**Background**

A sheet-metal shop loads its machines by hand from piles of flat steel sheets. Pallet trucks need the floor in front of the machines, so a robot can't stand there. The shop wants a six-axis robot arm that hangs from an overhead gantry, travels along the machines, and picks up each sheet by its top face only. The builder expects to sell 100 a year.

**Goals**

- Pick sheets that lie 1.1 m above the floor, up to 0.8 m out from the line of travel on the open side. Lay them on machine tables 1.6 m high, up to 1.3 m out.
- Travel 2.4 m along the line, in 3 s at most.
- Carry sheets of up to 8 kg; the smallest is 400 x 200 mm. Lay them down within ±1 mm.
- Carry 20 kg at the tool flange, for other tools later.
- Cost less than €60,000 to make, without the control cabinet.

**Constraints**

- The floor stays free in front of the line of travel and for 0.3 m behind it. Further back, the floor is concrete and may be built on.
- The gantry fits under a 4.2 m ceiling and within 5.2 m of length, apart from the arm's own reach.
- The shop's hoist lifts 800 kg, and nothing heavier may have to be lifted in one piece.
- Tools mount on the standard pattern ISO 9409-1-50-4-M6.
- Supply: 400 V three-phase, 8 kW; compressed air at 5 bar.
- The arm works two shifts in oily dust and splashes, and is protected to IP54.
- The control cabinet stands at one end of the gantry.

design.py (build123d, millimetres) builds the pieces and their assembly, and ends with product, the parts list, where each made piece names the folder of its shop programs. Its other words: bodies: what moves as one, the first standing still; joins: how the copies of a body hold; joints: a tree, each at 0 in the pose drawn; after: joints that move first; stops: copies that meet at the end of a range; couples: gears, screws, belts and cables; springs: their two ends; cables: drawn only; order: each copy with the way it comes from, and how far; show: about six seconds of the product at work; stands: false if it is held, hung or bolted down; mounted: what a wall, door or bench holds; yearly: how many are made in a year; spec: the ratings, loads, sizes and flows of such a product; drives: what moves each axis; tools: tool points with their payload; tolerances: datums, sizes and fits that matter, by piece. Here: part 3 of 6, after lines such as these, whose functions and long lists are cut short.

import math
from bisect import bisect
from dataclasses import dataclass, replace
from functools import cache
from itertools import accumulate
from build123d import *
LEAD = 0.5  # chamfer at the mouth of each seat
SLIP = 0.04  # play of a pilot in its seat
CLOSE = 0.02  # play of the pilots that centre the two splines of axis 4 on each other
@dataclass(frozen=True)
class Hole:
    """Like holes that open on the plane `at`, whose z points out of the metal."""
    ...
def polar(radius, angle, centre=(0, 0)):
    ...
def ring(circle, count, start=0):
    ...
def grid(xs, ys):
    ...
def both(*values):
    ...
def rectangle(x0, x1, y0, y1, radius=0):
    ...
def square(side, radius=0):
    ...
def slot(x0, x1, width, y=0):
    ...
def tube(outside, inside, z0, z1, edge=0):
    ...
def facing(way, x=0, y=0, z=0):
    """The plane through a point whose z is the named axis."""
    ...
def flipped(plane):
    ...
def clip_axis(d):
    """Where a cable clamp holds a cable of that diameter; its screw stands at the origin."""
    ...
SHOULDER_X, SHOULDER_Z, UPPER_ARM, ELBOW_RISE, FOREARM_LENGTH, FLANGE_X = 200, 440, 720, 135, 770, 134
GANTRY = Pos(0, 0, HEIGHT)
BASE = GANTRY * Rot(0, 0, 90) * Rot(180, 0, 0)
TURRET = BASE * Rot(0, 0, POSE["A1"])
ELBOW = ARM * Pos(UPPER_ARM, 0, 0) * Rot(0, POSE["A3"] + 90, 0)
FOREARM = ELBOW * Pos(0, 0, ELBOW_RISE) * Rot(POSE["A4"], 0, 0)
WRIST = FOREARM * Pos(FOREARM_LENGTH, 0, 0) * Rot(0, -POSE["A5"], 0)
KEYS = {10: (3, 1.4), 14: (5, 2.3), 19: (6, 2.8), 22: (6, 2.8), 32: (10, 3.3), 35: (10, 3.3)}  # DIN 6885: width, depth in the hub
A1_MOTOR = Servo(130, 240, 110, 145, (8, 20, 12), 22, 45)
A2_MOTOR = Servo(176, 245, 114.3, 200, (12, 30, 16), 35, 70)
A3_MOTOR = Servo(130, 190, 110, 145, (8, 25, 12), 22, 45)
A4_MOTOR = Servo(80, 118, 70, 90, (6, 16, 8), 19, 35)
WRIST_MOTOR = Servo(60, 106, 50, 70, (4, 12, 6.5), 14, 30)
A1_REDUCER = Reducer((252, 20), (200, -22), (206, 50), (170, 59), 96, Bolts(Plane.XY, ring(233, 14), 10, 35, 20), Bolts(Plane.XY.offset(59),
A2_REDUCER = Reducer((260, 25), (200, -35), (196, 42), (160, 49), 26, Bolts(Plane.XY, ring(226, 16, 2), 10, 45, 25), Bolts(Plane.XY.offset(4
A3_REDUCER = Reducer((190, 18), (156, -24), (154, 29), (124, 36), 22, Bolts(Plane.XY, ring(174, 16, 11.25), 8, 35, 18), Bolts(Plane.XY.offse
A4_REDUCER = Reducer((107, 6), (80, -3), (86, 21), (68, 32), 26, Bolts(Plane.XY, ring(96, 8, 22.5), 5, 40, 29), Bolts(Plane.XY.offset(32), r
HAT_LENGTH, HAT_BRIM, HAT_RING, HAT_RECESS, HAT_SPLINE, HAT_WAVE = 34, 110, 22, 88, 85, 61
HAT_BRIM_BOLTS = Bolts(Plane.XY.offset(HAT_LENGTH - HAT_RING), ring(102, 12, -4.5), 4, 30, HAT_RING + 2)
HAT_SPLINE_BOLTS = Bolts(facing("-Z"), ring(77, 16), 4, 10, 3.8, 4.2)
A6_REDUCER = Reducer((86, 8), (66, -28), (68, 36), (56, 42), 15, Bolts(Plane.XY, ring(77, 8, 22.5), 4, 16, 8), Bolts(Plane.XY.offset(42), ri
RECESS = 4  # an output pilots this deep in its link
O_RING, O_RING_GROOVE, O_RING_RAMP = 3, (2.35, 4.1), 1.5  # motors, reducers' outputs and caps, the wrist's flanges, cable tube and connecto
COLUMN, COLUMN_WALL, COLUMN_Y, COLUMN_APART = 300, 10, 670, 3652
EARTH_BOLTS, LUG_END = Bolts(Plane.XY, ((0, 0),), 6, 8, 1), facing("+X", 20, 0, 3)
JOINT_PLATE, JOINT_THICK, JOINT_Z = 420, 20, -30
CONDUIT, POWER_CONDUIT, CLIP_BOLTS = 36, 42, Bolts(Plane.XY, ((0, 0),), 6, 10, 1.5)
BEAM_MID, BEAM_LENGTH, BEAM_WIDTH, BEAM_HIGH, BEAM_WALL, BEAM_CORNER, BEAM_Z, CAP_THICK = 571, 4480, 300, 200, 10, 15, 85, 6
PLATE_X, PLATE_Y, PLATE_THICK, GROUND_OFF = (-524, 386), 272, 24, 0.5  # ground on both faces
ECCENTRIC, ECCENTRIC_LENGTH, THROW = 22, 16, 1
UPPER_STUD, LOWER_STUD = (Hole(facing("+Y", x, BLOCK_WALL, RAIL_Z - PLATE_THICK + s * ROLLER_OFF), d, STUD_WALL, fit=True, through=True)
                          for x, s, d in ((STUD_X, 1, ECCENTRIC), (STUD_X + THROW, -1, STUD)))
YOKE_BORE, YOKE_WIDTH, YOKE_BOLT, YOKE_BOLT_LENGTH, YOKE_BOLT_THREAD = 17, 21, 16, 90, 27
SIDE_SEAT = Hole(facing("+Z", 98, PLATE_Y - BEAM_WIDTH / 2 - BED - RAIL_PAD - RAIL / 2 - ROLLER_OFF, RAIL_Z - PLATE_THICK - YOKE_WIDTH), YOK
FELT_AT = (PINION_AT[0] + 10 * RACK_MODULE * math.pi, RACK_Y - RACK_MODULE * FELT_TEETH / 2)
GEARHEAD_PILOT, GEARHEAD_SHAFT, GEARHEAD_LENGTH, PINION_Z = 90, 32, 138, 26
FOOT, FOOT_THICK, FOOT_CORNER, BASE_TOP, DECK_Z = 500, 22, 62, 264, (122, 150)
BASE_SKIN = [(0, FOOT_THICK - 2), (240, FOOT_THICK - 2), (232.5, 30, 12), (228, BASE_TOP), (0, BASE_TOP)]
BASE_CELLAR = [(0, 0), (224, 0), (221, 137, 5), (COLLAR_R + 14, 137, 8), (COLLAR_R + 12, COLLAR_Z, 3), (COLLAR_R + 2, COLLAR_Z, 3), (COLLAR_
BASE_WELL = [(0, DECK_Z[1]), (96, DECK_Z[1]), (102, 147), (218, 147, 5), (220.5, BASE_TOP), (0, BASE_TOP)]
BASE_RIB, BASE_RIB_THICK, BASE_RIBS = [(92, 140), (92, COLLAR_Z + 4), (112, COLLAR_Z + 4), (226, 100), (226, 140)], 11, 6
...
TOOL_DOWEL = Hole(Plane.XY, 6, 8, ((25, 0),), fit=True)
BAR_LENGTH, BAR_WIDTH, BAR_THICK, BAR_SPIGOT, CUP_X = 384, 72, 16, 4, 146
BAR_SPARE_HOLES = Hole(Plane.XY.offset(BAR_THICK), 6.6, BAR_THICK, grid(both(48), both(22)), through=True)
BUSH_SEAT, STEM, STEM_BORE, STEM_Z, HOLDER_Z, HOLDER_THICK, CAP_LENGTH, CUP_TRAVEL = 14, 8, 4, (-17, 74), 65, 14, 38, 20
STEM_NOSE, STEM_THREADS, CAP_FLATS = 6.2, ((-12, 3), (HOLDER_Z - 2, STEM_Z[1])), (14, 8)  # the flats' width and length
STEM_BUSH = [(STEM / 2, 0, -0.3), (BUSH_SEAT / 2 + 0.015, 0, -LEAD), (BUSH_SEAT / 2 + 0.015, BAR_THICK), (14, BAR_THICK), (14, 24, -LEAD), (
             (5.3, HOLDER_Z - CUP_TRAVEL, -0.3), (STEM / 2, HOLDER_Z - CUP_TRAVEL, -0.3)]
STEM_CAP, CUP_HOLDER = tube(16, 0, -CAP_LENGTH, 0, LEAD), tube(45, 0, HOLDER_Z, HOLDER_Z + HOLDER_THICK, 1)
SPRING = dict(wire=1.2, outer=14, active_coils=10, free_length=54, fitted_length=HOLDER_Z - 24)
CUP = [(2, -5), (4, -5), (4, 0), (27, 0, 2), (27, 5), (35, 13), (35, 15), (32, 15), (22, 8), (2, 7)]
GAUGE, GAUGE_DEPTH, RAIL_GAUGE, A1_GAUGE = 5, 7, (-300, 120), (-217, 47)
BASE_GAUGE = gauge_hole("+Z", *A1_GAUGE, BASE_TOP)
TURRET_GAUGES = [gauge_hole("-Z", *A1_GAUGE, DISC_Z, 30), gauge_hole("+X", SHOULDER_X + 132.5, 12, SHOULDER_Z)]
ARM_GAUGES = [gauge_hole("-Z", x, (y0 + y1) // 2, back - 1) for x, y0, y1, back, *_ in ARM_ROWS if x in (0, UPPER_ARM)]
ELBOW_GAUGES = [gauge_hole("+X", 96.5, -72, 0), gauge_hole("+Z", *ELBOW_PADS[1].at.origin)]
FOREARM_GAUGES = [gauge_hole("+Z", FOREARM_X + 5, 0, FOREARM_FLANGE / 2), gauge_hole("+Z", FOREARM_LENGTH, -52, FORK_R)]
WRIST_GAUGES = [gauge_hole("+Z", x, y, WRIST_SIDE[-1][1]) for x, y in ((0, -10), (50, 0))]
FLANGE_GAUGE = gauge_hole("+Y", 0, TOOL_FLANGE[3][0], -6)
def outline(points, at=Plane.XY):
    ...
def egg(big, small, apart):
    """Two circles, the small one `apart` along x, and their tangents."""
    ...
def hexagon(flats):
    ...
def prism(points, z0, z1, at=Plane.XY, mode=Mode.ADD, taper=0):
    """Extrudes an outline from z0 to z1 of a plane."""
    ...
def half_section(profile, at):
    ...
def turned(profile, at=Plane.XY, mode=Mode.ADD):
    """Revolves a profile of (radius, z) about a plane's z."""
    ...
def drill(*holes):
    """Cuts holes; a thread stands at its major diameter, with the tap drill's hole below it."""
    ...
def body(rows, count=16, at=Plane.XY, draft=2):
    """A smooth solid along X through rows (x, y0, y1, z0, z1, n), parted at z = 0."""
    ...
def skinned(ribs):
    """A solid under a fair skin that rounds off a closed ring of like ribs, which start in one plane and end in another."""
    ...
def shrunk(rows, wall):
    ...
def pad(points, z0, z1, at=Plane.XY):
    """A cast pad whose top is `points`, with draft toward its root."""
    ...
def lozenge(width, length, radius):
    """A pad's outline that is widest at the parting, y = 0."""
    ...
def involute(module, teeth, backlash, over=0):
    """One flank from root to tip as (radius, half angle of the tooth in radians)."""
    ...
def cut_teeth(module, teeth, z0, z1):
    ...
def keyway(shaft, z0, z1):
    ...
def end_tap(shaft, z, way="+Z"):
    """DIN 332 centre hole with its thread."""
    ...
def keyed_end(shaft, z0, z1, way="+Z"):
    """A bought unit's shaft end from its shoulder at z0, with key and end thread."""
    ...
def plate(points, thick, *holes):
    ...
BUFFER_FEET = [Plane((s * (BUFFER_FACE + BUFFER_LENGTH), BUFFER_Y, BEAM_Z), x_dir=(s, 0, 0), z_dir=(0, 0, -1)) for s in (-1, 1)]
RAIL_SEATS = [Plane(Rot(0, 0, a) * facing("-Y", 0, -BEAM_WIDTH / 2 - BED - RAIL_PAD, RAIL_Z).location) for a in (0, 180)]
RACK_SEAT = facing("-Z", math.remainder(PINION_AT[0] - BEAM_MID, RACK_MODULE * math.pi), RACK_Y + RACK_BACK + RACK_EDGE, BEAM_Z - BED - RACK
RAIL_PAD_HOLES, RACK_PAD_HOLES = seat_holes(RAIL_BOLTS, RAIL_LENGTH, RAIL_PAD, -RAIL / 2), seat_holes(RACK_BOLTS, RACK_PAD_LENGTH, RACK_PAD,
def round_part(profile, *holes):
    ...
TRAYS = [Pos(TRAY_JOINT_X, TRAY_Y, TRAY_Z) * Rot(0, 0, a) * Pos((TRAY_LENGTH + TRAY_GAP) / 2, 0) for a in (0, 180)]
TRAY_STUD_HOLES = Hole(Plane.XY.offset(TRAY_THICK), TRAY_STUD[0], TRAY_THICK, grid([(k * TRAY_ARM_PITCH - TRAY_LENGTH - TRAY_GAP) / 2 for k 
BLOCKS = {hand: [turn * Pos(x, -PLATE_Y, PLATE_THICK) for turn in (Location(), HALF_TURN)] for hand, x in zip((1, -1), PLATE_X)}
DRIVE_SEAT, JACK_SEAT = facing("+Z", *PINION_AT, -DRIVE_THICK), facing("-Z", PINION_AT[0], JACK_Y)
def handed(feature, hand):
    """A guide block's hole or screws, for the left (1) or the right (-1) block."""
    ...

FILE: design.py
def hat_bearing(play=0):
    r = (HAT_SPLINE - CLOSE) / 2 + play
    return [(r, 18 - play), (r + 2.5, 18 - play), (r + 2.5, 24 + play), (r, 24 + play)]


def make_a5_circular_spline():
    outside, teeth = hat_bearing()[0][0], HAT_WAVE / 2 + 0.94
    return round_part([(teeth, 0), (outside, 0, -LEAD), *hat_bearing(), (outside, 29), (33, 29), (33, 12), (teeth, 12)], HAT_SPLINE_BOLTS.tapped())


def make_a5_flexspline():
    """With the bearing's outer ring, to which its brim is fixed."""
    rim, face, wall, race = (HAT_BRIM - CLOSE) / 2, HAT_LENGTH - HAT_RING, HAT_WAVE / 2 + 0.04, hat_bearing(0.04)
    return round_part([(race[0][0], face), (rim, face, -LEAD), (rim, HAT_LENGTH), (HAT_RECESS / 2, HAT_LENGTH), (HAT_RECESS / 2, 31), (wall, 31), (wall, 1), (wall + 0.86, 1), (wall + 0.86, 30), (race[0][0], 30), *race[::-1]],
                      HAT_BRIM_BOLTS.clear(HAT_RING))


def make_a5_wave_generator():
    start, end = WAVE_Z
    with BuildPart() as part:
        turned([(PILOT_R, start), (6.5, start), (6.5, start + 1), (HAT_WAVE / 2, start + 1), (HAT_WAVE / 2, end - 7), (12, end - 7), (12, end), (PILOT_R, end, -LEAD)])
        keyway(WAVE_KEY[0], start, end)
    return part.part


def make_wave_generator(r, shaft, shoulder, end):
    """Wave generator with its input shaft and bearings."""
    with BuildPart() as part:
        turned(tube(r.bore, 0, shoulder, r.output[1] - 4))
        keyed_end(shaft, shoulder, end, "-Z")
    return part.part


def make_mitre_gear(hand):
    """Spiral bevel gear, right-handed (1) or left-handed (-1); the pitch cone's apex is the origin, and the middle of a tooth stands on +x."""
    pitch, cone = MITRE_MODULE * MITRE_TEETH / 2, MITRE_MODULE * MITRE_TEETH / math.sqrt(2)
    flank = involute(MITRE_MODULE, MITRE_TEETH * math.sqrt(2), 0.14)
    flank = [(flank[0][0] - 0.6, flank[0][1]), *flank[2:]]
    heel = [Vector(pitch + (r * math.cos(a) - cone) / math.sqrt(2), way * r * math.sin(a), pitch - (r * math.cos(a) - cone) / math.sqrt(2)) for way in (1, -1) for r, a in flank[::way]]
    twist = hand * math.degrees(math.tan(math.radians(MITRE_SPIRAL)) * math.sqrt(2))
    tooth = Solid.make_loft([Wire.make_polygon([p.rotate(Axis.Z, twist * math.log(size / 0.89)) * size for p in heel]) for size in (0.78, 0.89, 1)])
    root = (pitch - 1.25 * MITRE_MODULE / math.sqrt(2), pitch + 1.25 * MITRE_MODULE / math.sqrt(2))
    with BuildPart() as part:
        turned([(5, MITRE_Z[0]), (10, MITRE_Z[0]), (0.77 * root[0], 0.77 * root[1]), (1.01 * root[0], 1.01 * root[1]), (12, MITRE_Z[1]), (5, MITRE_Z[1])])
        with PolarLocations(0, MITRE_TEETH):
            add(tooth)
        keyway(10, *MITRE_Z)
    return part.part


def make_wave_spring():
    """Three waves, with a gap between the ends; it stands 0.2 higher than its room."""
    outside, inside, length, thick = WAVE_SPRING
    strips = [outline(rectangle(inside / 2, outside / 2, z, z + thick), Plane.XZ.rotated((0, 0, a))).outer_wire()
              for a in range(10, 351, 10) for z in [(length + 0.2 - thick) * (1 - math.cos(math.radians(3 * a))) / 2]]
    with BuildPart() as part:
        add(Solid.make_loft(strips))
    return part.part


def grown(points, by):
    """A rectangle about the origin, wider all round."""
    return [(x + by * math.copysign(1, x), y + by * math.copysign(1, y), radius + by) for x, y, radius in points]


def make_lid_o_ring():
    path = outline(LID_RING, Plane.XY.offset(LID_CORD / 2 - LID_GROOVE[1])).outer_wire()
    with BuildPart() as part:
        sweep(Face(Wire.make_circle(LID_CORD / 2, Plane(path @ 0, z_dir=path % 0))), path)
    return part.part


def make_slide_tape():
    with BuildPart() as part:
        revolve(half_section(SLIDE_TAPE, Plane(Rot(0, 0, SLIDE_TAPE_ARC[0]))), Axis.Z, SLIDE_TAPE_ARC[1] - SLIDE_TAPE_ARC[0])
    return part.part


BELT_SPAN = math.dist(WRIST_MOTOR_AT, (FOREARM_LENGTH, 0))


@cache
def make_belt():
    """Drawn by its back, which lies on the pulleys' tips."""
    with BuildPart() as part:
        prism(slot(0, BELT_SPAN, 2 * (PULLEY_R + BELT_BACK)), 0, BELT_WIDTH)
        prism(slot(0, BELT_SPAN, 2 * PULLEY_R), 0, BELT_WIDTH, mode=Mode.SUBTRACT)
    return part.part


def make_socket():
    with BuildPart() as part:
        prism(rectangle(-22, 22, -70, 70, 4), 0, SOCKET_BOLTS.grip)
        prism(rectangle(-21, 21, -60, 60, 4), 0, 27)
        prism(rectangle(-17, 17, -52, 52, 2), -16, 0)
        for y in both(40):  # locking levers
            prism(rectangle(-25, 25, y - 6, y + 6, 2), 12, 27)
        drill(SOCKET_BOLTS.clear())
    return part.part


HOOD_TOP, HOOD_GLANDS = 118, both(24)


def make_hood():
    with BuildPart() as part:
        prism([(-60, 27), (60, 27), (56, 94, 12), (-56, 94, 12)], -21, 21, Plane.YZ)
        for y in HOOD_GLANDS:
            prism(hexagon(30), 93, 108, facing("+Z", y=y))
            turned(tube(26, 0, 106, HOOD_TOP, 3), facing("+Z", y=y))
    return part.part


def make_flanged_box(width, length, high, bolts):
    """A battery holder or an ejector: a body with a lug at each end."""
    with BuildPart() as part:
        prism(rectangle(-width / 2, width / 2, -length / 2, length / 2, 3), 0, high)
        prism(rectangle(-5, 5, -length / 2 - 9, length / 2 + 9, 3), 0, bolts.grip)
        drill(replace(bolts, at=Plane.XY).clear())
    return part.part


def make_ejector():
    with BuildPart() as part:
        add(make_flanged_box(*EJECTOR, EJECTOR_BOLTS))
        for y in both(14):  # the supply valve and the blow-off valve
            prism(rectangle(-EJECTOR[0] / 2 - 14, 0, y - 7.5, y + 7.5, 1), 6, EJECTOR[2] - 4)
    return part.part


def make_silencer():
    with BuildPart() as part:
        turned(tube(SILENCER, 0, -SILENCER_THREAD, 0))
        prism(hexagon(22), 0, 5)
        turned(tube(18, 0, 4, 22, 1))
        drill(Hole(facing("-Z", z=-SILENCER_THREAD), EXHAUST, SILENCER_THREAD + 19))
        for z in (9, 14):
            prism(rectangle(-10, 10, -3, 3), z, z + 2, mode=Mode.SUBTRACT)
    return part.part


def make_vent_nipple():
    with BuildPart() as part:
        turned([(0, -8), (VENT_TAP.d / 2, -8, -LEAD), (VENT_TAP.d / 2, 1), (3.5, 1), (3.5, TAIL_END, -LEAD), (0, TAIL_END)])
        prism(hexagon(12), 0, 8)
        drill(Hole(Plane.XY.offset(TAIL_END), 5, TAIL_END + 8))
    return part.part


def make_grease_outlet():
    with BuildPart() as part:
        turned([(0, -TAIL_END - PLUG_THREAD), (3.5, -TAIL_END - PLUG_THREAD, -LEAD), (3.5, -PLUG_THREAD), (PLUG / 2, -PLUG_THREAD, -LEAD), (PLUG / 2, 1), (7.5, 1), (7.5, 15, -1), (0, 15)])
        prism(hexagon(17), 0, 6)
        drill(Hole(facing("-Z", z=-TAIL_END - PLUG_THREAD), 5, TAIL_END + PLUG_THREAD + 12))
    return part.part


def make_air_inlet():
    with BuildPart() as part:
        turned(tube(AIR_TAP.d, 0, -INLET_LENGTH, 0))
        prism(hexagon(14), 0, 6)
        turned(tube(14, 0, 6, 17, 1))
        drill(Hole(Plane.XY.offset(17), 6, 12), Hole(Plane.XY.offset(5), 4, 5 + INLET_LENGTH))
    return part.part


def make_twin_fitting():
    with BuildPart() as part:
        turned(tube(FITTING_TAP.d, 0, -FITTING_THREAD, 0))
        prism(hexagon(8), 0, 4)
        prism(slot(*both(3.5), 8), 4, TWIN_PORTS.at.origin.Z)
        drill(TWIN_PORTS, Hole(Plane.XY.offset(9), 3.4, 9 + FITTING_THREAD))
    return part.part


def make_elbow_fitting():
    with BuildPart() as part:
        turned(tube(HOSE_TAP.d, 0, -FITTING_THREAD, 0))
        prism(hexagon(8), 0, 4)
        turned(tube(11, 0, 4, 15.5, 1))
        turned(tube(10, 0, -ELBOW_PORT.origin.Y, 0), ELBOW_PORT)
        drill(Hole(ELBOW_PORT, WRIST_HOSE, ELBOW_PORT.origin.Y + 2), Hole(Plane.XY.offset(ELBOW_PORT.origin.Z), 3, ELBOW_PORT.origin.Z + FITTING_THREAD))
    return part.part


@cache
def make_hose_cartridge():
    return round_part(tube(CAP_SEAT.d + 0.08, CAP_PORT.d, -CAP_LENGTH, CAP_SEAT.depth - CAP_LENGTH, 0.3))


@cache
def make_clip(d):
    with BuildPart() as part:
        turned(tube(d + 4, d, -8, 8), clip_axis(d))
        prism(rectangle(-8, 8, clip_axis(d).origin.Y, 8), 0, CLIP_BOLTS.grip)
        drill(CLIP_BOLTS.clear())
    return part.part


ARM_CLAMP_AXIS = facing("+X", z=ARM_CLAMP[2] / 2)


@cache
def make_arm_clamp():
    length, width, high = ARM_CLAMP
    return plate(rectangle(-length / 2, length / 2, -width / 2, width / 2, 3), high, Hole(ARM_CLAMP_AXIS.offset(length / 2), BUNDLE, length), ARM_CLAMP_BOLTS.clear())


@cache
def make_grommet(bore):
    return round_part([(bore / 2 - 3, -10), (bore / 2, -10, -1), (bore / 2, 0), (bore / 2 + 8, 0), (bore / 2 + 8, 7, 3), (bore / 2 - 3, 7, 3)])

GLAND_SPOTS = ring(GLAND_CIRCLE, len(WRIST_LINES))


def gland_holes(top, length):
    return [Hole(Plane.XY.offset(top), d, length, (spot,)) for d, spot in zip(WRIST_LINES, GLAND_SPOTS)]


def make_elbow_grommet():
    r = ENTRY_BORE / 2
    return round_part([(0, -10), (r + GLAND_SQUEEZE, -10, -2), (r + GLAND_SQUEEZE, 0), (r + 8, 0), (r + 8, 7, 3), (0, 7)], *gland_holes(7, 17))


def make_spindle_grommet():
    return round_part(tube(SPINDLE_WINDOW.d + 2.4, 0, -SPINDLE_WINDOW.depth, 0, 2), *gland_holes(0, SPINDLE_WINDOW.depth))


def make_harness_clamp(bore):
    return round_part(tube(bore + 0.6, HARNESS, 0, BOX_FLOOR, 1))


@cache
def make_plug():
    with BuildPart() as part:
        turned([(0, -PLUG_THREAD), (PLUG / 2, -PLUG_THREAD, -LEAD), (PLUG / 2, 0), (8.5, 0), (8.5, 3, -LEAD), (0, 3)])
        prism(hexagon(6), -3, 3, mode=Mode.SUBTRACT)
    return part.part


# ---------------------------------------------------------------- base
def seat(at, d, depth, **more):
    return Hole(at, d, depth, fit=True, **more)


def spot_face(hole, d, high):
    return Hole(hole.at, d, 0, hole.points, above=high)


def motor_seat(m, at):
    """Pilot and tapped holes for a motor whose flange lies on `at`."""
    return [seat(flipped(at), m.pilot, 5), m.bolts().tapped().on(at)]


def output_seat(r, at, recess=RECESS):
    """Pilot recess and screw holes of the link that a reducer at `at` drives."""
    return [seat(flipped(at.offset(r.output[1] - recess)), r.output[0], recess), r.output_bolts.clear().on(at)]


TUBE_SEAT = Plane.XY.offset(DECK_Z[0])
BASE_DECK = [*output_seat(A1_REDUCER, A1_SEAT), seat(flipped(TUBE_SEAT), TUBE_OUTSIDE, 24, through=True), TUBE_BOLTS.tapped().on(TUBE_SEAT)]
BASE_FOOT = [FOOT_BOLTS.clear(), replace(replace(FOOT_BOLTS, sink=4).counterbore(), d=FOOT_SPOT), replace(FOOT_DOWELS, points=FOOT_DOWELS.points[:1])]
DOWEL_SPOTS = [mouth.position for mouth in FOOT_DOWELS.mouths()]
DOWEL_SLOT, DOWEL_SLOT_AT = slot(-1.5, 1.5, FOOT_DOWELS.d + SLIP), Plane(DOWEL_SPOTS[1], x_dir=DOWEL_SPOTS[0] - DOWEL_SPOTS[1], z_dir=(0, 0, -1))  # the second dowel only clocks
BASE_BACK = [BOX_WINDOW.on(BOX_SEAT), BOX_BOLTS.tapped().on(BOX_SEAT), STOP_BOLTS.tapped(16).on(STOP_SEAT)]


@cache
def base_casting():
    back = BOX_SEAT.origin.X
    with BuildPart() as cellar:
        turned(BASE_CELLAR)
        for k in range(BASE_RIBS):
            prism(BASE_RIB, -BASE_RIB_THICK / 2, BASE_RIB_THICK / 2, Plane.XZ.rotated((0, 0, 30 + 360 * k / BASE_RIBS)), Mode.SUBTRACT)
    with BuildPart() as well:
        turned(BASE_WELL)
        prism(STOP_BOSS, -100, 100, Plane.XZ, Mode.SUBTRACT)
    with BuildPart() as part:
        prism(square(FOOT, FOOT_CORNER), 0, FOOT_THICK, taper=2)
        turned(BASE_SKIN)
        for angle in (0, 180):
            prism(SIDE_PAD, SIDE_PAD_Z, BASE_TOP - 2, Plane(Rot(0, 0, angle)), taper=SIDE_PAD_DRAFT)
        prism([(-BOX_WIDTH / 2 - 4, 10), (BOX_WIDTH / 2 + 4, 10), (BOX_WIDTH / 2, 216, 8), (66, 217, 8), (62, BASE_TOP - 2, 4), (-62, BASE_TOP - 2, 4), (-66, 217, 8), (-BOX_WIDTH / 2, 216, 8)], back, -180, Plane.YZ)
        add(cellar.part, mode=Mode.SUBTRACT)
        add(well.part, mode=Mode.SUBTRACT)
    return part.part


def machined(casting, *holes):
    with BuildPart() as part:
        add(casting)
        drill(*holes)
    return part.part


def make_base():
    with BuildPart() as part:
        add(base_casting())
        drill(*BASE_DECK, *BASE_FOOT, *BASE_BACK, VENT_TAP, OUTLET_TAP, BASE_GAUGE)
        prism(STOP_SLOT, 0, STOP_SUNK, STOP_SEAT, Mode.SUBTRACT)
        prism(VENT_GROOVE, 0, -VENT_GROOVE_DEPTH, VENT_AT, Mode.SUBTRACT)
        prism(DOWEL_SLOT, 0, -FOOT_DOWELS.depth, DOWEL_SLOT_AT, Mode.SUBTRACT)
    return part.part


def make_cable_tube():
    return round_part(A1_TUBE, TUBE_BOLTS.clear())


BOARD_SEAT, EJECTOR_SEAT, BOX_EARTH = facing("+Z", *BOARD_AT), facing("+Z", EJECTOR_X), facing("+Z", -40, -40, BOX_FLOOR)
BOX_HOLES = [replace(BOX_WINDOW, at=Plane.XY.offset(BOX_FLOOR), depth=BOX_FLOOR), BOX_BOLTS.clear(), LID_BOLTS.tapped(), BOARD_BOLTS.tapped().on(BOARD_SEAT), EJECTOR_BOLTS.tapped(BOX_FLOOR).on(EJECTOR_SEAT),
             EARTH_BOLTS.tapped(BOX_FLOOR).on(BOX_EARTH)]


def box_outline(inset=0):
    return rectangle(-BOX_WIDTH / 2 + inset, BOX_WIDTH / 2 - inset, -BOX_HIGH / 2 + inset, BOX_HIGH / 2 - inset, 12 - inset)


def box_mouth():
    """The opening, with a boss round each of the lid's screws."""
    x, y = BOX_WIDTH / 2 - BOX_WALL, BOX_HIGH / 2 - BOX_WALL
    half = [(x, -y + 11, 4), (x, y - 11, 4), (x - 11, y - 11, 5), (x - 11, y, 4), (8, y, 4), (8, y - 11, 5), (-8, y - 11, 5), (-8, y, 4), (-x + 11, y, 4), (-x + 11, y - 11, 5)]
    return half + [(-u, -v, r) for u, v, r in half]


@cache
def box_casting():
    with BuildPart() as part:
        prism(box_outline(), BOX_DEPTH, 0, taper=1)
        prism(box_mouth(), BOX_DEPTH, BOX_FLOOR, mode=Mode.SUBTRACT, taper=1)
        for x, y in BOARD_BOLTS.points:
            turned([(0, BOX_FLOOR - 1), (5.5, BOX_FLOOR - 1), (4.5, BOARD_AT[2]), (0, BOARD_AT[2])], facing("+Z", BOARD_AT[0] + x, BOARD_AT[1] + y))
    return part.part


def make_connector_box():
    return machined(box_casting(), *BOX_HOLES)


def gasket(outside, window, bolts):
    with BuildPart() as part:
        prism(outside, 0, GASKET)
        prism(window, 0, GASKET, mode=Mode.SUBTRACT)
        drill(replace(bolts, at=Plane.XY).clear(GASKET))
    return part.part


def make_box_gasket():
    return gasket(box_outline(), box_mouth(), LID_BOLTS)


SOCKET_SEAT, DOOR_SEAT = facing("+Z", SOCKET_X, 0, LID_THICK), facing("+Z", DOOR_X, 0, LID_THICK)
LID_TAPS = [SOCKET_BOLTS.tapped(LID_THICK).on(SOCKET_SEAT), DOOR_BOLTS.tapped(LID_THICK).on(DOOR_SEAT), AIR_TAP]


def make_box_lid():
    with BuildPart() as part:
        prism(box_outline(), 0, LID_THICK)
        prism(SOCKET_CUTOUT, -LID_THICK, 0, SOCKET_SEAT, Mode.SUBTRACT)
        prism(DOOR_CUTOUT, -LID_THICK, 0, DOOR_SEAT, Mode.SUBTRACT)
        drill(replace(LID_BOLTS, at=Plane.XY).clear(LID_THICK), *LID_TAPS, EXHAUST_HOLE)
    return part.part


def make_battery_door():
    return plate(DOOR, DOOR_THICK, DOOR_BOLTS.clear(DOOR_THICK), BATTERY_BOLTS.tapped(DOOR_THICK))


def make_door_gasket():
    return gasket(DOOR, DOOR_CUTOUT, DOOR_BOLTS)


def make_battery_board():
    return plate(rectangle(-BOARD[0] / 2, BOARD[0] / 2, -BOARD[1] / 2, BOARD[1] / 2), BOARD_THICK, replace(BOARD_BOLTS.clear(), d=3.2))


STOP_PLATE_TAPS = STOP_PLATE_BOLTS.tapped().on(Plane.XY.offset(STOP_DEPTH))


def make_stop_block():
    with BuildPart() as part:
        prism(STOP_BLOCK, -STOP_HIGH / 2, STOP_HIGH / 2, Plane.XZ)
        drill(STOP_BOLTS.clear(), STOP_PLATE_TAPS)
    return part.part


@cache
def make_stop_pad():
    return plate(STOP_PAD, STOP_PAD_THICK)


def make_stop_plate():
    return plate(STOP_PLATE, STOP_PLATE_THICK, STOP_PLATE_BOLTS.clear())


@cache
def make_rating_plate():
    return plate(RATING_PLATE, RATING_THICK)


# ---------------------------------------------------------------- turret
ALONG_Z = Plane((0, 0, 0), x_dir=(0, 0, 1), z_dir=(0, 1, 0))
DRUM_AXIS = flipped(A2_SEAT)
PIN_SEAT = seat(PIN_AT.offset(LUG_THICK), PIN_SHANK, LUG_THICK, through=True)
TURRET_BELOW = [seat(A1_SEAT, A1_REDUCER.back[0], 23, ramp=O_RING_RAMP), A1_REDUCER.case_bolts.tapped().on(A1_SEAT), seat(TUBE_SEAL_SEAT, *TUBE_SEAL[1:]),
                Hole(TUBE_SEAL_SEAT.offset(-TUBE_SEAL[2]), TUBE_ROOM, 24, through=True), PIN_SEAT]
TURRET_ABOVE = [Hole(flipped(A1_MOTOR_SEAT).offset(-5), 58, 52), *motor_seat(A1_MOTOR, A1_MOTOR_SEAT), DRUM_PAD_HOLES, *(spot_face(h, 22, h.above) for h in A1_PLUG_TAPS), *A1_PLUG_TAPS]
# On axes 2 and 3 the input gear's hole is bored with the reducer's seat, and the motor's pilot is centred on it
A2_DATUM = seat(A2_SEAT.offset(-DRUM_ROOM[-1][1]), 56, 7, through=True)
TURRET_RIGHT = [seat(A2_SEAT, A2_REDUCER.back[0], 36, ramp=O_RING_RAMP), A2_REDUCER.case_bolts.tapped().on(A2_SEAT), A2_DATUM]
EXIT_HOLE = Hole(TURRET_EXIT, EXIT_BORE, 26, through=True)
TURRET_LEFT = [*motor_seat(A2_MOTOR, A2_MOTOR_SEAT), seat(flipped(A2_MOTOR_SEAT).offset(-5), A2_SEAL[1], 12), A2_PLUG_TAPS]


def grease_ways(low, high, wall=0):
    wide, narrow, length = GREASE_WAY
    for angle in PLUG_ANGLES:
        prism(Rot(0, 0, angle) * Pos(WELL_RADIUS - length, 0) * egg(wide + wall, narrow + wall, length), low, high)


def cable_room(low, wall=0, mode=Mode.ADD):
    """The plan of the cable room and its tunnel, drawn up through the skirt."""
    turned(tube(CABLE_ROOM + 2 * wall, 0, low, DRUM_PAD_Z), mode=mode)
    prism(rectangle(TUNNEL_X[0] - wall, TUNNEL_X[1] + wall, TUNNEL_END - 3 * wall, 0, 12), low, DRUM_PAD_Z, mode=mode)


@cache
def skirt(wall=0):
    """The turret's skirt, or the hollow that a wall leaves in it."""
    ribs = []
    for angle, radius, top, inset, shoulder, deck, x, y, crest in SKIRT_ROWS:
        rim = Vector(*polar(radius, angle))
        run = Vector(x, y) - rim
        slope = [(inset + (run.length - COLLAR_LEAN - inset) * t, shoulder + (deck - shoulder) * t) for t in (0, 0.25, 1)]
        corners = [rim + run.normalized() * (s + wall) + Vector(0, 0, z - wall) for s, z in ((0, DISC_Z), (1, top), *slope, (run.length, crest - wall * (crest - deck) / 80))]
        middle = Vector(SKIRT_MIDDLE) + Vector(x, y) / 10
        lip = corners[-1] + Vector(middle.X - x, middle.Y - y).normalized() * COLLAR_LIP
        ribs.append([*corners, lip, middle])
    return skinned(ribs)


@cache
def turret_skin():
    with BuildPart() as walls:
        cable_room(0, ROOM_WALL)
        prism(POCKET_WALL, 0, SHOULDER_Z)
        prism(LUG_RIB, 0, SHOULDER_Z)
        turned(tube(16, 0, 0, SHOULDER_Z), facing("+Z", *A1_GAUGE))
        grease_ways(0, GEAR_ROOM_TOP + GREASE_WAY_WALL, GREASE_WAY_WALL + 1)
        for at in GREASE_WELLS:
            turned(tube(GREASE_WELL + 2 * GREASE_WAY_WALL, 0, -at.origin.Z, 24), at)
        turned(DRUM_WALL, DRUM_AXIS)
    with BuildPart() as hub:
        turned(REDUCER_RING)
        grease_ways(GREASE_WAY_Z - GREASE_WAY_WALL, GEAR_ROOM_TOP, GREASE_WAY_WALL)
        turned(tube(78, 0, 222, DISC_Z + 1), PINION_AXIS)
    with BuildPart() as part:
        add(skirt())
        turned(EXIT_BOSS, TURRET_EXIT)
        prism(Pos(LUG_ROOT_X, 0) * egg(LUG_ROOT_R, LUG_R, STOP_RADIUS - LUG_ROOT_X), *LUG_Z)
        turned(tube(2 * ARM_SWEEP, 0, 0, 80), A2_SEAT, Mode.SUBTRACT)
        turned(DRUM, DRUM_AXIS)
        prism([(-31, 0), (31, 0), (28, 116), (-28, 116)], 552, DRUM_PAD_Z, facing("+Z", SHOULDER_X))
        add(hub.part)
        add(cored(skirt(SKIRT_WALL), [walls.part]), mode=Mode.SUBTRACT)
    return part.part


@cache
def turret_rooms():
    """The cable room with the motor's pocket, the gear room and the drum's room."""
    with BuildPart() as walls:
        prism(square(600), 0, DRUM_PAD_Z)
        cable_room(MOTOR_SEAT_Z, mode=Mode.SUBTRACT)
        turned(DRUM_WALL, DRUM_AXIS)
    with BuildPart() as cables:
        add(cored(skirt(SKIRT_WALL), [walls.part]))
        prism(MOTOR_POCKET, MOTOR_SEAT_Z, 420)
    with BuildPart() as gears:
        turned(GEAR_ROOM)
        turned(tube(PINION_CORED, 0, 230, GEAR_ROOM[-1][1]), PINION_AXIS)
        grease_ways(GREASE_WAY_Z, GEAR_ROOM_TOP)
        for at in GREASE_WELLS:
            turned(tube(GREASE_WELL, 0, GEAR_ROOM_TOP - at.origin.Z, 0), at)
    return cables.part, gears.part, DRUM_AXIS * round_part(DRUM_ROOM)


def cored(skin, rooms):
    with BuildPart() as part:
        add(skin)
        for room in rooms:
            add(room, mode=Mode.SUBTRACT)
    return part.part


def make_turret():
    return machined(cored(turret_skin(), turret_rooms()), *TURRET_BELOW, *TURRET_ABOVE, *TURRET_RIGHT, *TURRET_LEFT, EXIT_HOLE, *TURRET_GAUGES)


def make_stop_pin():
    return round_part(STOP_PIN, PIN_BOLTS.clear(), PIN_BOLTS.counterbore())


PIN_DISC_TAP = PIN_BOLTS.tapped(PIN_DISC_THICK).on(Plane.XY.offset(PIN_DISC_THICK))


def make_stop_pin_disc():
    return round_part(tube(PIN_DISC, 0, 0, PIN_DISC_THICK), PIN_DISC_TAP)


def make_a1_pinion():
    with BuildPart() as part:
        turned(A1_PINION)
        cut_teeth(A1_MODULE, A1_TEETH[0], 20, 45)
        keyway(A1_MOTOR.shaft, 0, 45)
    return part.part


def make_a1_centre_gear():
    with BuildPart() as part:
        turned(A1_GEAR)
        cut_teeth(A1_MODULE, A1_TEETH[1], 2, 24)
        drill(A1_GEAR_BOLTS.clear())
    return part.part


# ---------------------------------------------------------------- upper arm
HUBS = [(A2_REDUCER, ARM_A2, SHOULDER_HUB), (A3_REDUCER, ARM_A3, ELBOW_HUB)]
HUB_THICK = [r.output_bolts.grip + r.output_bolts.sink for r, *_ in HUBS]
HUB_FLOORS = [at.offset(r.output[1] + thick) for (r, at, _), thick in zip(HUBS, HUB_THICK)]
HUB_COUNTERBORES = A2_REDUCER.output_bolts.counterbore().on(ARM_A2)
ARM_HOLES = [output_seat(r, at) for r, at, _ in HUBS]
ARM_PLUG_TAPS = [Hole(floor, PLUG, thick, thread=thick, through=True, fine=PLUG_PITCH) for floor, thick in zip(HUB_FLOORS, HUB_THICK)]  # grease outlets
ARM_CLAMP_TAPS = [ARM_CLAMP_BOLTS.tapped().on(at) for at in ARM_CLAMP_SEATS]


@cache
def arm_skin():
    with BuildPart() as part:
        add(body(ARM_ROWS, 44))
        for r, at, hub in HUBS:
            turned(tube(hub, 0, r.output[1] - RECESS, r.output[1] + 18), at)
        for holes in ARM_PADS:
            pad(lozenge(21, 72, 8), -16, 0, holes.at)
    return part.part


@cache
def arm_room():
    """The hollow between the two oval recesses, with the recesses."""
    rows = [(x, y0, min(y1, -68 if x < 300 else -126 if x > 600 else 0), *rest) for x, y0, y1, *rest in ARM_ROWS[6:12]]
    rows = [(84, -147, -66, -66, 66, 7), *rows[1:], (658, -194, *rows[-1][2:])]
    with BuildPart() as part:
        add(body(shrunk(rows, ARM_WALL), 20))
        prism(egg(*SHOULDER_RECESS), 0, 163, HUB_FLOORS[0])
        prism(Rot(0, 0, 180) * egg(*ELBOW_RECESS), 0, 100, HUB_FLOORS[1])
        for at in ARM_CLAMP_SEATS:
            prism(ARM_CLAMP_BOSS, 0, -30, at, Mode.SUBTRACT, taper=-3)
    return part.part


def make_upper_arm():
    return machined(cored(arm_skin(), [arm_room()]), *ARM_HOLES[0], *ARM_HOLES[1], HUB_COUNTERBORES, *ARM_PADS, *ARM_RIM_HOLES, *ARM_PLUG_TAPS, *ARM_CLAMP_TAPS, *ARM_GAUGES)


# ---------------------------------------------------------------- elbow
A4_BEARING_SEAT = BARREL_AXIS.offset(A4_BEARING_X)
ELBOW_RIGHT = [seat(A3_SEAT, A3_REDUCER.back[0], 25, ramp=O_RING_RAMP), spot_face(Hole(A3_SEAT, 0, 0), 194, 14), A3_REDUCER.case_bolts.tapped().on(A3_SEAT), Hole(ELBOW_ENTRY, ENTRY_BORE, 46, through=True)]
A3_DATUM = seat(facing("-Y", y=ELBOW_ROOM[-1][1]), 42, 8, through=True)
ELBOW_LEFT = [*motor_seat(A3_MOTOR, A3_MOTOR_SEAT), seat(flipped(A3_MOTOR_SEAT).offset(-5), A3_SEAL[1], 12), A3_PLUG_TAPS]
A3_MOTOR_FACE = spot_face(Hole(flipped(A3_MOTOR_SEAT), 0, 0), 180, 8)
A4_SEAL_DEPTH = A4_SEAL[2] + 1
ELBOW_FRONT = [seat(BARREL_AXIS.offset(BARREL_FRONT - A4_SEAL_DEPTH), A4_BEARING[1], BARREL_FRONT - A4_SEAL_DEPTH - A4_BEARING_X), Hole(A4_BEARING_SEAT, 130, 2),
               A4_OUTER_BOLTS.tapped().on(A4_BEARING_SEAT), seat(BARREL_AXIS.offset(BARREL_FRONT), A4_SEAL[1], A4_SEAL_DEPTH)]
ELBOW_BACK = [seat(flipped(BARREL_AXIS), A4_PILOT, 19, through=True), A4_FLANGE_BOLTS.tapped().on(BARREL_AXIS)]
SLEEVE_TAP, SERVICE_TAPS = CLIP_BOLTS.tapped().on(SLEEVE_CLIP), SERVICE_BOLTS.tapped().on(SERVICE_SEAT)


@cache
def elbow_skin():
    with BuildPart() as part:
        turned(ELBOW_DRUM, facing("+Y"))
        turned(tube(A4_MOTOR_ROOM, 0, -110, 0), BARREL_AXIS, Mode.SUBTRACT)
        add(body(ELBOW_WEB, 8, ALONG_Z))
        turned(BARREL, BARREL_AXIS)
        turned([(0, -30), (35, -30), (32, 0), (0, 0)], ELBOW_ENTRY)
        turned([(0, -16), (25, -16), (11, 0), (0, 0)], SLEEVE_CLIP)
        pad(SERVICE_COVER, -36, 0, SERVICE_SEAT)
        for holes in ELBOW_PADS:
            pad(lozenge(19, 90, 3), -36, 0, holes.at)
    return part.part


@cache
def elbow_rooms():
    with BuildPart() as drum:
        turned(ELBOW_ROOM, facing("+Y"))
        turned(tube(170, 0, -110, 110), BARREL_AXIS, Mode.SUBTRACT)
    with BuildPart() as barrel:
        turned(BARREL_ROOM, BARREL_AXIS)
        turned(tube(176, 0, -32, 0), A3_SEAT, Mode.SUBTRACT)
    return drum.part, barrel.part


def make_elbow_housing():
    with BuildPart() as part:
        add(cored(elbow_skin(), elbow_rooms()))
        prism(SERVICE_WINDOW, 0, -SERVICE_DEPTH, SERVICE_SEAT, Mode.SUBTRACT)
        drill(*ELBOW_RIGHT, A3_DATUM, A3_MOTOR_FACE, *ELBOW_LEFT, *ELBOW_FRONT, *ELBOW_BACK, *ELBOW_PADS, SLEEVE_TAP, SERVICE_TAPS, *ELBOW_GAUGES)
    return part.part


def make_service_cover():
    return plate(SERVICE_COVER, SERVICE_THICK, SERVICE_BOLTS.clear(SERVICE_THICK))


def make_service_gasket():
    return gasket(SERVICE_COVER, SERVICE_WINDOW, SERVICE_BOLTS)


A4_FLANGE_HOLES = [A4_FLANGE_BOLTS.clear(), A4_MOTOR.bolts().tapped().on(Plane.XY.offset(-14)), A4_REDUCER.case_bolts.tapped(17).on(Plane.XY.offset(3))]


def make_a4_motor_flange():
    return round_part(A4_FLANGE, *A4_FLANGE_HOLES, A4_FLANGE_BOLTS.counterbore())


A4_CAP_HOLES = replace(A4_REDUCER.case_bolts.clear(), depth=A4_CAP_END - A4_REDUCER.flange[1])


def make_a4_seal_cap():
    return round_part(A4_SEAL_CAP, A4_CAP_HOLES)


SPINDLE_HOLES = [A4_REDUCER.output_bolts.clear().on(Plane.XY.offset(3)), *(h.on(Plane.XY.offset(A4_BEARING_X)) for h in (A4_INNER_BOLTS.clear(), A4_INNER_BOLTS.counterbore())),
                 replace(FOREARM_BOLTS, at=Plane.XY.offset(FOREARM_X)).tapped(14)]


def make_a4_spindle():
    return round_part(A4_SPINDLE, *SPINDLE_HOLES, SPINDLE_WINDOW, FOREARM_DOWEL)


# ---------------------------------------------------------------- forearm
A5_AXIS = facing("+Z", FOREARM_LENGTH)
MOTOR_PLATE_AT = facing("+Z", *WRIST_MOTOR_AT)
FORK_SIDE = [COVER_BOLTS.tapped(), MOTOR_PLATE_BOLTS.tapped().on(MOTOR_PLATE_AT)]
CHEEK_THICK = FORK_Y - FORK_GAP
BRIM_SEAT = HAT_BRIM_BOLTS.on(A5_SEAT).at
BRIM_SUNK = FORK_Y + BRIM_SEAT.origin.Y

FORK_RIGHT = [*(h.on(RIGHT) for h in FORK_SIDE), seat(A5_AXIS, HAT_BRIM, BRIM_SUNK).on(RIGHT), Hole(BRIM_SEAT, HAT_ROOM, CHEEK_THICK - BRIM_SUNK, through=True), HAT_BRIM_BOLTS.tapped(CHEEK_THICK - BRIM_SUNK).on(A5_SEAT)]
FORK_LEFT = [*(h.on(LEFT) for h in FORK_SIDE), CAP_BOLTS.tapped().on(A5_AXIS).on(LEFT), HOSE_TAP]
SUPPORT_SEAT = seat(A5_AXIS, SUPPORT_BEARING[1], CHEEK_THICK, through=True).on(LEFT)  # bored from the right, in line with the reducer's seat
FOREARM_SPIGOT = [(24, FOREARM_X - 4), (30.94, FOREARM_X - 4, -LEAD), (30.94, FOREARM_X), (FOREARM_FLANGE / 2, FOREARM_X), (FOREARM_FLANGE / 2, FOREARM_X + 12, 2), (24, FOREARM_X + 12)]
FOREARM_DOWEL_HOLE = replace(FOREARM_DOWEL, at=facing("-X", FOREARM_X), d=6.1, fit=False)


def fork_outline(back, inset=0):
    front, radius = FOREARM_LENGTH + FORK_R - inset, FORK_R - inset
    return [(back, -radius), (front, -radius, radius), (front, radius, radius), (back, radius)]


def cover_back(inset, half, front=None):
    """The arc of a cover's back, which runs out straight to `half` on each side; with `front`, the field ahead of it."""
    radius, sweep = COVER_BACK_R - inset, math.radians(COVER_SWEEP)
    apex = COVER_BACK_X + COVER_BACK_R - radius / math.cos(sweep)
    side = apex + half * math.tan(sweep)
    return [(side, half), (apex, 0, radius), (side, -half), *([(front, -half), (front, half)] if front else [])]


@cache
def neck(wall=0):
    return body(shrunk(FOREARM_ROWS, wall), 24)


@cache
def forearm_skin(stock=0):
    """stock: metal that is left on the wall behind each cover."""
    with BuildPart() as part:
        add(neck())
        prism(rectangle(0, FORK_ROOT_X, -140, 140), -FORK_R, FORK_R, mode=Mode.INTERSECT)
        for side in (RIGHT, LEFT):
            prism(cover_back(stock - COVER_GAP, 80, FORK_ROOT_X), 0, 80, side, Mode.SUBTRACT)
        prism(fork_outline(MOTOR_BAY[0][0]), -FORK_Y, FORK_Y, Plane.XZ)
        prism(rectangle(FORK_ROOT_X, 900, -FORK_GAP, FORK_GAP, 12), -90, 90, mode=Mode.SUBTRACT)
        turned([(0, FOREARM_X - 4), *FOREARM_SPIGOT[1:-1], (0, FOREARM_X + 12)], facing("+X"))
        for holes in FOREARM_PADS[:2]:
            pad(rectangle(-9, 9, -34, 34, 8), -24, 0, holes.at)
        pad(rectangle(-14, 4, -44, 44, 3), -10, 0, FOREARM_PADS[2].at)
    return part.part


@cache
def forearm_room():
    with BuildPart() as part:
        add(body([(190, -40, 40, -40, 40, 2), *shrunk(FOREARM_ROWS[1:7], FOREARM_WALL), (580, -98, 98, -61, 61, 4)], 20))
        for side in (RIGHT, LEFT):
            prism(cover_back(-COVER_GAP - FOREARM_WALL, 80, FORK_ROOT_X), -12, 80, side, Mode.SUBTRACT)
        turned(tube(48, 0, FOREARM_X - 6, 195), facing("+X"))
        prism(MOTOR_BAY, -FORK_Y - 1, FORK_Y + 1, Plane.XZ)
    return part.part


def make_forearm():
    return machined(cored(forearm_skin(), [forearm_room()]), *FORK_RIGHT, *FORK_LEFT, SUPPORT_SEAT, FOREARM_BOLTS.clear(), *FOREARM_PADS, FITTING_TAP, FOREARM_DOWEL_HOLE, *FOREARM_GAUGES)


def cover_form(wall=0):
    """A cover's outside, or the hollow that a wall leaves in it."""
    with BuildPart() as flare:
        add(RIGHT.offset(GASKET_SQUEEZED).location.inverse() * neck(wall))
        prism(rectangle(MOTOR_BAY[0][0], 900, -90, 90), -10, 80)
    with BuildPart() as part:
        prism(fork_outline(COVER_BACK_X - 40, wall), 0, COVER_DEPTH - wall, taper=2)
        fillet(part.edges().group_by(Axis.Z)[-1], COVER_EDGE - wall)
        prism(cover_back(wall, 80, 900), -1, COVER_DEPTH + 1, mode=Mode.INTERSECT, taper=1.2)
        add(flare.part, mode=Mode.INTERSECT)
    return part.part


@cache
def cover_room():
    with BuildPart() as room:
        add(cover_form(COVER_WALL))
        for x, y in COVER_BOLTS.points:
            outward = (x - min(max(x, COVER_BACK_X + COVER_BACK_R), FOREARM_LENGTH), y, 0)
            prism(slot(0, 2 * COVER_BOSS, 2 * COVER_BOSS + 2), COVER_DEPTH, 0, Plane((x, y, 0), x_dir=outward, z_dir=(0, 0, 1)), Mode.SUBTRACT, taper=1.5)
    return room.part


@cache
def cover_casting():
    return cored(cover_form(), [cover_room()])


COVER_HOLES = [h.on(Plane.XY.offset(-GASKET_SQUEEZED)) for h in (COVER_BOLTS.clear(), COVER_BOLTS.counterbore())]


@cache
def make_wrist_cover():
    return machined(cover_casting(), *COVER_HOLES)


def cover_rim(inset=0):
    """It narrows with the neck towards the back."""
    return fork_outline(FOREARM_ROWS[-2][0] - 12, inset) + cover_back(inset, FORK_R - 6 - inset)


@cache
def make_cover_gasket():
    with BuildPart() as part:
        prism(cover_rim(), 0, GASKET)
        prism(cover_rim(COVER_WALL), 0, GASKET, mode=Mode.SUBTRACT)
        for x, y in COVER_BOLTS.points:
            turned(tube(2 * COVER_BOSS, 0, 0, GASKET), facing("+Z", x, y))
        drill(COVER_BOLTS.clear(GASKET))
    return part.part


MOTOR_PLATE_SLOTS = [slot(x - 1.5, x + 1.5, 4.5, y) for x, y in MOTOR_PLATE_BOLTS.points]
MOTOR_PLATE_HOLES = [seat(facing("-Z"), WRIST_MOTOR.pilot, MOTOR_PLATE_THICK, through=True), WRIST_MOTOR.bolts().tapped(MOTOR_PLATE_THICK)]


@cache
def make_motor_plate():
    with BuildPart() as part:
        prism(MOTOR_PLATE, 0, MOTOR_PLATE_THICK)
        for points in MOTOR_PLATE_SLOTS:
            prism(points, 0, MOTOR_PLATE_THICK, mode=Mode.SUBTRACT)
        drill(*MOTOR_PLATE_HOLES)
    return part.part


GROOVE_CENTRE = PULLEY_R - GROOVE_DEPTH + GROOVE_WIDTH / 2


@cache
def make_pulley():
    with BuildPart() as part:
        turned(PULLEY)
        with BuildSketch(Plane.XY.offset(PULLEY[2][1])):
            with PolarLocations(GROOVE_CENTRE + 2, PULLEY_TEETH):
                SlotCenterToCenter(4, GROOVE_WIDTH)
        extrude(amount=PULLEY_LENGTH, mode=Mode.SUBTRACT)
        keyway(WRIST_MOTOR.shaft, 0, PULLEY_LENGTH)
    return part.part


def make_bearing_cap():
    return round_part(BEARING_CAP, CAP_BOLTS.clear())


# ---------------------------------------------------------------- wrist and gripper
WRIST_RIGHT = [Hole(WRIST_A5.offset(WRIST_Y), HAT_ROOM, WRIST_Y - A5_FLANGE_Z), A5_FLANGE_BOLTS.clear().on(WRIST_A5)]
WRIST_DATUM = seat(WRIST_A5.offset(A5_FLANGE_Z), A5_FLANGE_PILOT, A5_FLANGE_BOLTS.grip, through=True)  # bored from the left, in line with the trunnion's seat
WRIST_LEFT = [Hole(CROSS_AXIS.offset(WRIST_Y), 72, WRIST_Y - 37), seat(CROSS_AXIS.offset(37), TRUNNION_PILOT, 21, through=True), TRUNNION_BOLTS.tapped().on(CROSS_AXIS), Hole(CROSS_AXIS.offset(-16), 53, 10)]
WRIST_LID_TAPS, WRIST_PLUG_SPOTS = WRIST_LID_BOLTS.tapped().on(WRIST_LID_SEAT), spot_face(WRIST_PLUG_TAPS, 20, WRIST_PLUG_TAPS.above)
WRIST_FRONT = [seat(A6_SEAT, A6_REDUCER.back[0], 29), Hole(A6_SEAT.offset(-29), 44, 12, through=True), A6_REDUCER.case_bolts.tapped().on(A6_SEAT)]


@cache
def wrist_skin():
    with BuildPart() as part:
        for way in (1, -1):
            prism(WRIST_SIDE, 0, way * WRIST_Y, Plane.XZ, taper=1)
        prism(square(120), 0, 2, A6_SEAT, Mode.SUBTRACT)
    return part.part


@cache
def wrist_room():
    with BuildPart() as part:
        prism(WRIST_ROOM, -64, 46)
        fillet(part.edges().group_by(Axis.Z)[-1], 7)
    return part.part


def make_wrist_body():
    with BuildPart() as part:
        add(cored(wrist_skin(), [wrist_room()]))
        prism(grown(WRIST_LID, LID_GAP), 0, WRIST_LID_THICK + 1, WRIST_LID_SEAT, Mode.SUBTRACT)
        with BuildSketch(WRIST_LID_SEAT):
            add(outline(grown(LID_RING, LID_GROOVE[0] / 2)))
            add(outline(grown(LID_RING, -LID_GROOVE[0] / 2)), mode=Mode.SUBTRACT)
        extrude(amount=-LID_GROOVE[1], mode=Mode.SUBTRACT)
        drill(*WRIST_RIGHT, WRIST_DATUM, *WRIST_LEFT, *WRIST_FRONT, WRIST_LID_TAPS, WRIST_PLUG_TAPS, WRIST_PLUG_SPOTS, *WRIST_GAUGES)
    return part.part


def make_wrist_lid():
    return plate(WRIST_LID, WRIST_LID_THICK, WRIST_LID_BOLTS.clear(WRIST_LID_THICK))


def make_trunnion():
    return round_part(TRUNNION, TRUNNION_BOLTS.clear())


CROSS_TAPS = [end_tap(10, CROSS_SHAFT[0][1], "-Z"), end_tap(14, CROSS_SHAFT[-1][1])]


def key_seat(shaft):
    """The plane of a key seat's floor; x runs along the shaft."""
    return Plane((shaft / 2 + KEYS[shaft][1] - 0.2 - KEYS[shaft][0], 0, 0), x_dir=(0, 0, 1), z_dir=(1, 0, 0))


def keyed_shaft(profile, keys, taps):
    with BuildPart() as part:
        turned(profile)
        for shaft, start, end in keys:
            width = KEYS[shaft][0]
            prism(slot(start + width / 2, end - width / 2, width), 0, width, key_seat(shaft), Mode.SUBTRACT)
        drill(*taps)
    return part.part


def make_cross_shaft():
    return keyed_shaft(CROSS_SHAFT, (MITRE_KEY, PULLEY_KEY), CROSS_TAPS)


def make_a5_input_shaft():
    return keyed_shaft(A5_INPUT_SHAFT, (WAVE_KEY, PULLEY_KEY), CROSS_TAPS[1:])


HAT_AT = Plane.XY.offset(HAT_Z)
A5_CAP_HOLES = replace(HAT_BRIM_BOLTS.clear().on(HAT_AT), depth=A5_CAP_RIM - HAT_END)
A5_FLANGE_HOLES = [HAT_SPLINE_BOLTS.clear().on(HAT_AT), HAT_SPLINE_BOLTS.counterbore().on(HAT_AT), A5_FLANGE_BOLTS.tapped(HAT_Z - A5_FLANGE_Z)]


def make_a5_output_flange():
    return round_part(A5_FLANGE, *A5_FLANGE_HOLES)


def make_a5_input_cap():
    return round_part(A5_INPUT_CAP, A5_CAP_HOLES)


def make_bearing_sleeve():
    return round_part(BEARING_SLEEVE)


@cache
def make_pulley_spacer():
    with BuildPart() as part:
        turned(PULLEY_SPACER)
        keyway(WRIST_MOTOR.shaft, -SPACER_LENGTH, 0)
    return part.part


FLANGE_BOLTS = replace(A6_REDUCER.output_bolts, at=Plane.XY.offset(-12))
FLANGE_HOLES = [FLANGE_BOLTS.clear(), FLANGE_BOLTS.counterbore(), TOOL_BOLTS.tapped(14), TOOL_DOWEL]


def make_tool_flange():
    return round_part(TOOL_FLANGE, *FLANGE_HOLES, FLANGE_GAUGE)


BAR = rectangle(-BAR_LENGTH / 2, BAR_LENGTH / 2, -BAR_WIDTH / 2, BAR_WIDTH / 2)
BAR_HOLES = [TOOL_BOLTS.clear(), TOOL_BOLTS.counterbore(), BAR_SPARE_HOLES, replace(TOOL_DOWEL, at=Plane.XY.offset(BAR_THICK), d=6.1, depth=BAR_THICK, fit=False, through=True),
             seat(Plane.XY.offset(BAR_THICK), BUSH_SEAT, BAR_THICK, points=grid(both(CUP_X), [0]), through=True)]


def make_gripper_bar():
    with BuildPart() as part:
        prism(BAR, 0, BAR_THICK)
        turned([(0, -BAR_SPIGOT), (15.75 - SLIP / 2, -BAR_SPIGOT, -LEAD), (15.75 - SLIP / 2, 0), (0, 0)])
        drill(*BAR_HOLES)
    return part.part


CAP_TAP, CAP_PORT = Hole(Plane.XY, STEM, -STEM_Z[0], thread=14), Hole(facing("-Z", z=-CAP_LENGTH), 4, CAP_LENGTH + STEM_Z[0], through=True)
CAP_SEAT = Hole(CAP_PORT.at, 8, 12)
HOLDER_TAP = Hole(facing("-Z", z=HOLDER_Z), STEM, HOLDER_THICK, thread=HOLDER_THICK, through=True)


def stem_profile(d=STEM - SLIP):
    return [(STEM_BORE / 2, STEM_Z[0]), (STEM_NOSE / 2, STEM_Z[0]), (STEM_NOSE / 2, STEM_THREADS[0][0] - 1), (d / 2, STEM_THREADS[0][0]), (d / 2, STEM_Z[1], -LEAD), (STEM_BORE / 2, STEM_Z[1])]


@cache
def make_stem_bush():
    return round_part(STEM_BUSH)


@cache
def make_stem():
    return round_part(stem_profile())


@cache
def make_stem_cap():
    with BuildPart() as part:
        turned(STEM_CAP)
        for side in (1, -1):
            prism(rectangle(-10, 10, side * CAP_FLATS[0] / 2, side * 10), -CAP_LENGTH, CAP_FLATS[1] - CAP_LENGTH, mode=Mode.SUBTRACT)
        drill(CAP_TAP, CAP_PORT, CAP_SEAT)
    return part.part


@cache
def make_cup_holder():
    return round_part(CUP_HOLDER, HOLDER_TAP)


@cache
def make_cup_spring():
    return round_part(tube(SPRING["outer"], SPRING["outer"] - 2 * SPRING["wire"], 0, SPRING["fitted_length"]))


@cache
def make_cup():
    return round_part(CUP)


# ---------------------------------------------------------------- places
def on(frame, *planes):
    for plane in planes:
        frame = frame * (plane.location if isinstance(plane, Plane) else plane)
    return frame


def turn(degrees):
    return Rot(0, 0, degrees)


def up(z):
    return Pos(0, 0, z)


BEAM = GANTRY * Pos(BEAM_MID, 0, 0)
FEET = [Pos(BEAM_MID + x, COLUMN_Y, 0) for x in both(COLUMN_APART / 2)]
HEADS = [BEAM * Pos(x, 0, 0) for x in both(COLUMN_APART / 2)]
JOINTS = [head * Pos(0, COLUMN_Y, JOINT_Z) for head in HEADS]
RAILS, RACK = [on(BEAM, seat) for seat in RAIL_SEATS], on(BEAM, RACK_SEAT)
PADS = [("Rail pad-1", RAILS[0], RAIL_PAD_HOLES), ("Rail pad-2", RAILS[1], RAIL_PAD_HOLES), ("Rack pad-1", RACK, RACK_PAD_HOLES)]
TRAY_STUDS = [on(BEAM, tray, mouth, facing("-Z")) for tray in TRAYS for mouth in TRAY_STUD_HOLES.mouths()]
BUFFERS = [on(BEAM, foot) for foot in BUFFER_FEET]
UPPER_ROLLERS, LOWER_ROLLERS = ([on(GANTRY, place, handed(stud, hand).at, turn(90 - 90 * hand), Pos(throw, 0)) for hand in BLOCKS for place in BLOCKS[hand]] for stud, throw in ((UPPER_STUD, THROW), (LOWER_STUD, 0)))
ROLLERS = UPPER_ROLLERS + LOWER_ROLLERS
SIDE_AXLES = [on(GANTRY, place, handed(SIDE_SEAT, hand).at) for hand in BLOCKS for place in BLOCKS[hand]]
SIDE_ROLLERS = [axle * up(z) for axle in SIDE_AXLES for z in (0, YOKE_WIDTH)]
DRIVE, FELT = on(GANTRY, DRIVE_SEAT), GANTRY * Pos(*FELT_AT, PLATE_THICK) * turn(90)
PINION, RAIL_SHAFT = DRIVE * turn(90), DRIVE * up(-GEARHEAD_LENGTH) * turn(180)
BOX, STOP = on(BASE, BOX_SEAT), on(BASE, STOP_SEAT)
STOP_PADS = [on(STOP, facing(side, s * STOP_NOSE / 2, 0, STOP_PAD_Z)) for side, s in (("-X", -1), ("+X", 1))]
RATING_PLATES = [on(BASE, face, Pos(*RATING_AT)) for face in SIDE_FACES]
VENT, OUTLET = BASE * VENT_TAP.mouths()[0], BASE * OUTLET_TAP.mouths()[0]
LID = BOX * up(BOX_DEPTH + GASKET_SQUEEZED)
SOCKET, BATTERY_DOOR, EXHAUST_AT = on(LID, SOCKET_SEAT), on(LID, DOOR_SEAT), LID * EXHAUST_HOLE.mouths()[0]
A1_CASE, A1_INPUT = on(TURRET, A1_SEAT), TURRET * up(A1_GEAR_Z) * turn(A1_MOTOR_ANGLE + 180 / A1_TEETH[1])
A1_STATOR, A1_SHAFT = on(TURRET, A1_MOTOR_SEAT, turn(90)), on(TURRET, A1_MOTOR_SEAT, turn(180 - A1_MOTOR_ANGLE))
A2_CASE, A2_SHAFT = on(TURRET, A2_SEAT), on(TURRET, A2_MOTOR_SEAT, turn(90))
A3_CASE, A3_SHAFT = on(ELBOW, A3_SEAT), on(ELBOW, A3_MOTOR_SEAT, turn(180))
BARREL_AT, SPINDLE = on(ELBOW, BARREL_AXIS), on(FOREARM, facing("+X"))
A4_CASE, A4_SHAFT = on(ELBOW, A4_SEAT), on(ELBOW, A4_MOTOR_SEAT, turn(-90))
SIDES = [on(FOREARM, RIGHT), on(FOREARM, LEFT)]
MOTOR_PLATES = [on(side, MOTOR_PLATE_AT) for side in SIDES]
A5_SHAFT, A6_SHAFT = (place * turn(90) for place in MOTOR_PLATES)
BELTS = [place * turn(math.degrees(math.asin(-WRIST_MOTOR_AT[1] / BELT_SPAN))) * up(PULLEY_Z + (PULLEY_LENGTH - BELT_WIDTH) / 2) for place in MOTOR_PLATES]
A5_CASE, A6_CASE, CROSS = on(FOREARM, A5_SEAT), on(WRIST, A6_SEAT), on(WRIST, CROSS_AXIS)
A6_INPUT = on(WRIST, facing("+X"), turn(180 / MITRE_TEETH))
A5_INPUT, A5_OUTPUT = on(FOREARM, facing("-Y", FOREARM_LENGTH)), on(WRIST, WRIST_A5)
PULLEYS = [*(shaft * up(PULLEY_Z) for shaft in (A5_SHAFT, A6_SHAFT)), *(on(shaft, facing("-Z", z=PULLEY_END)) for shaft in (A5_INPUT, CROSS))]
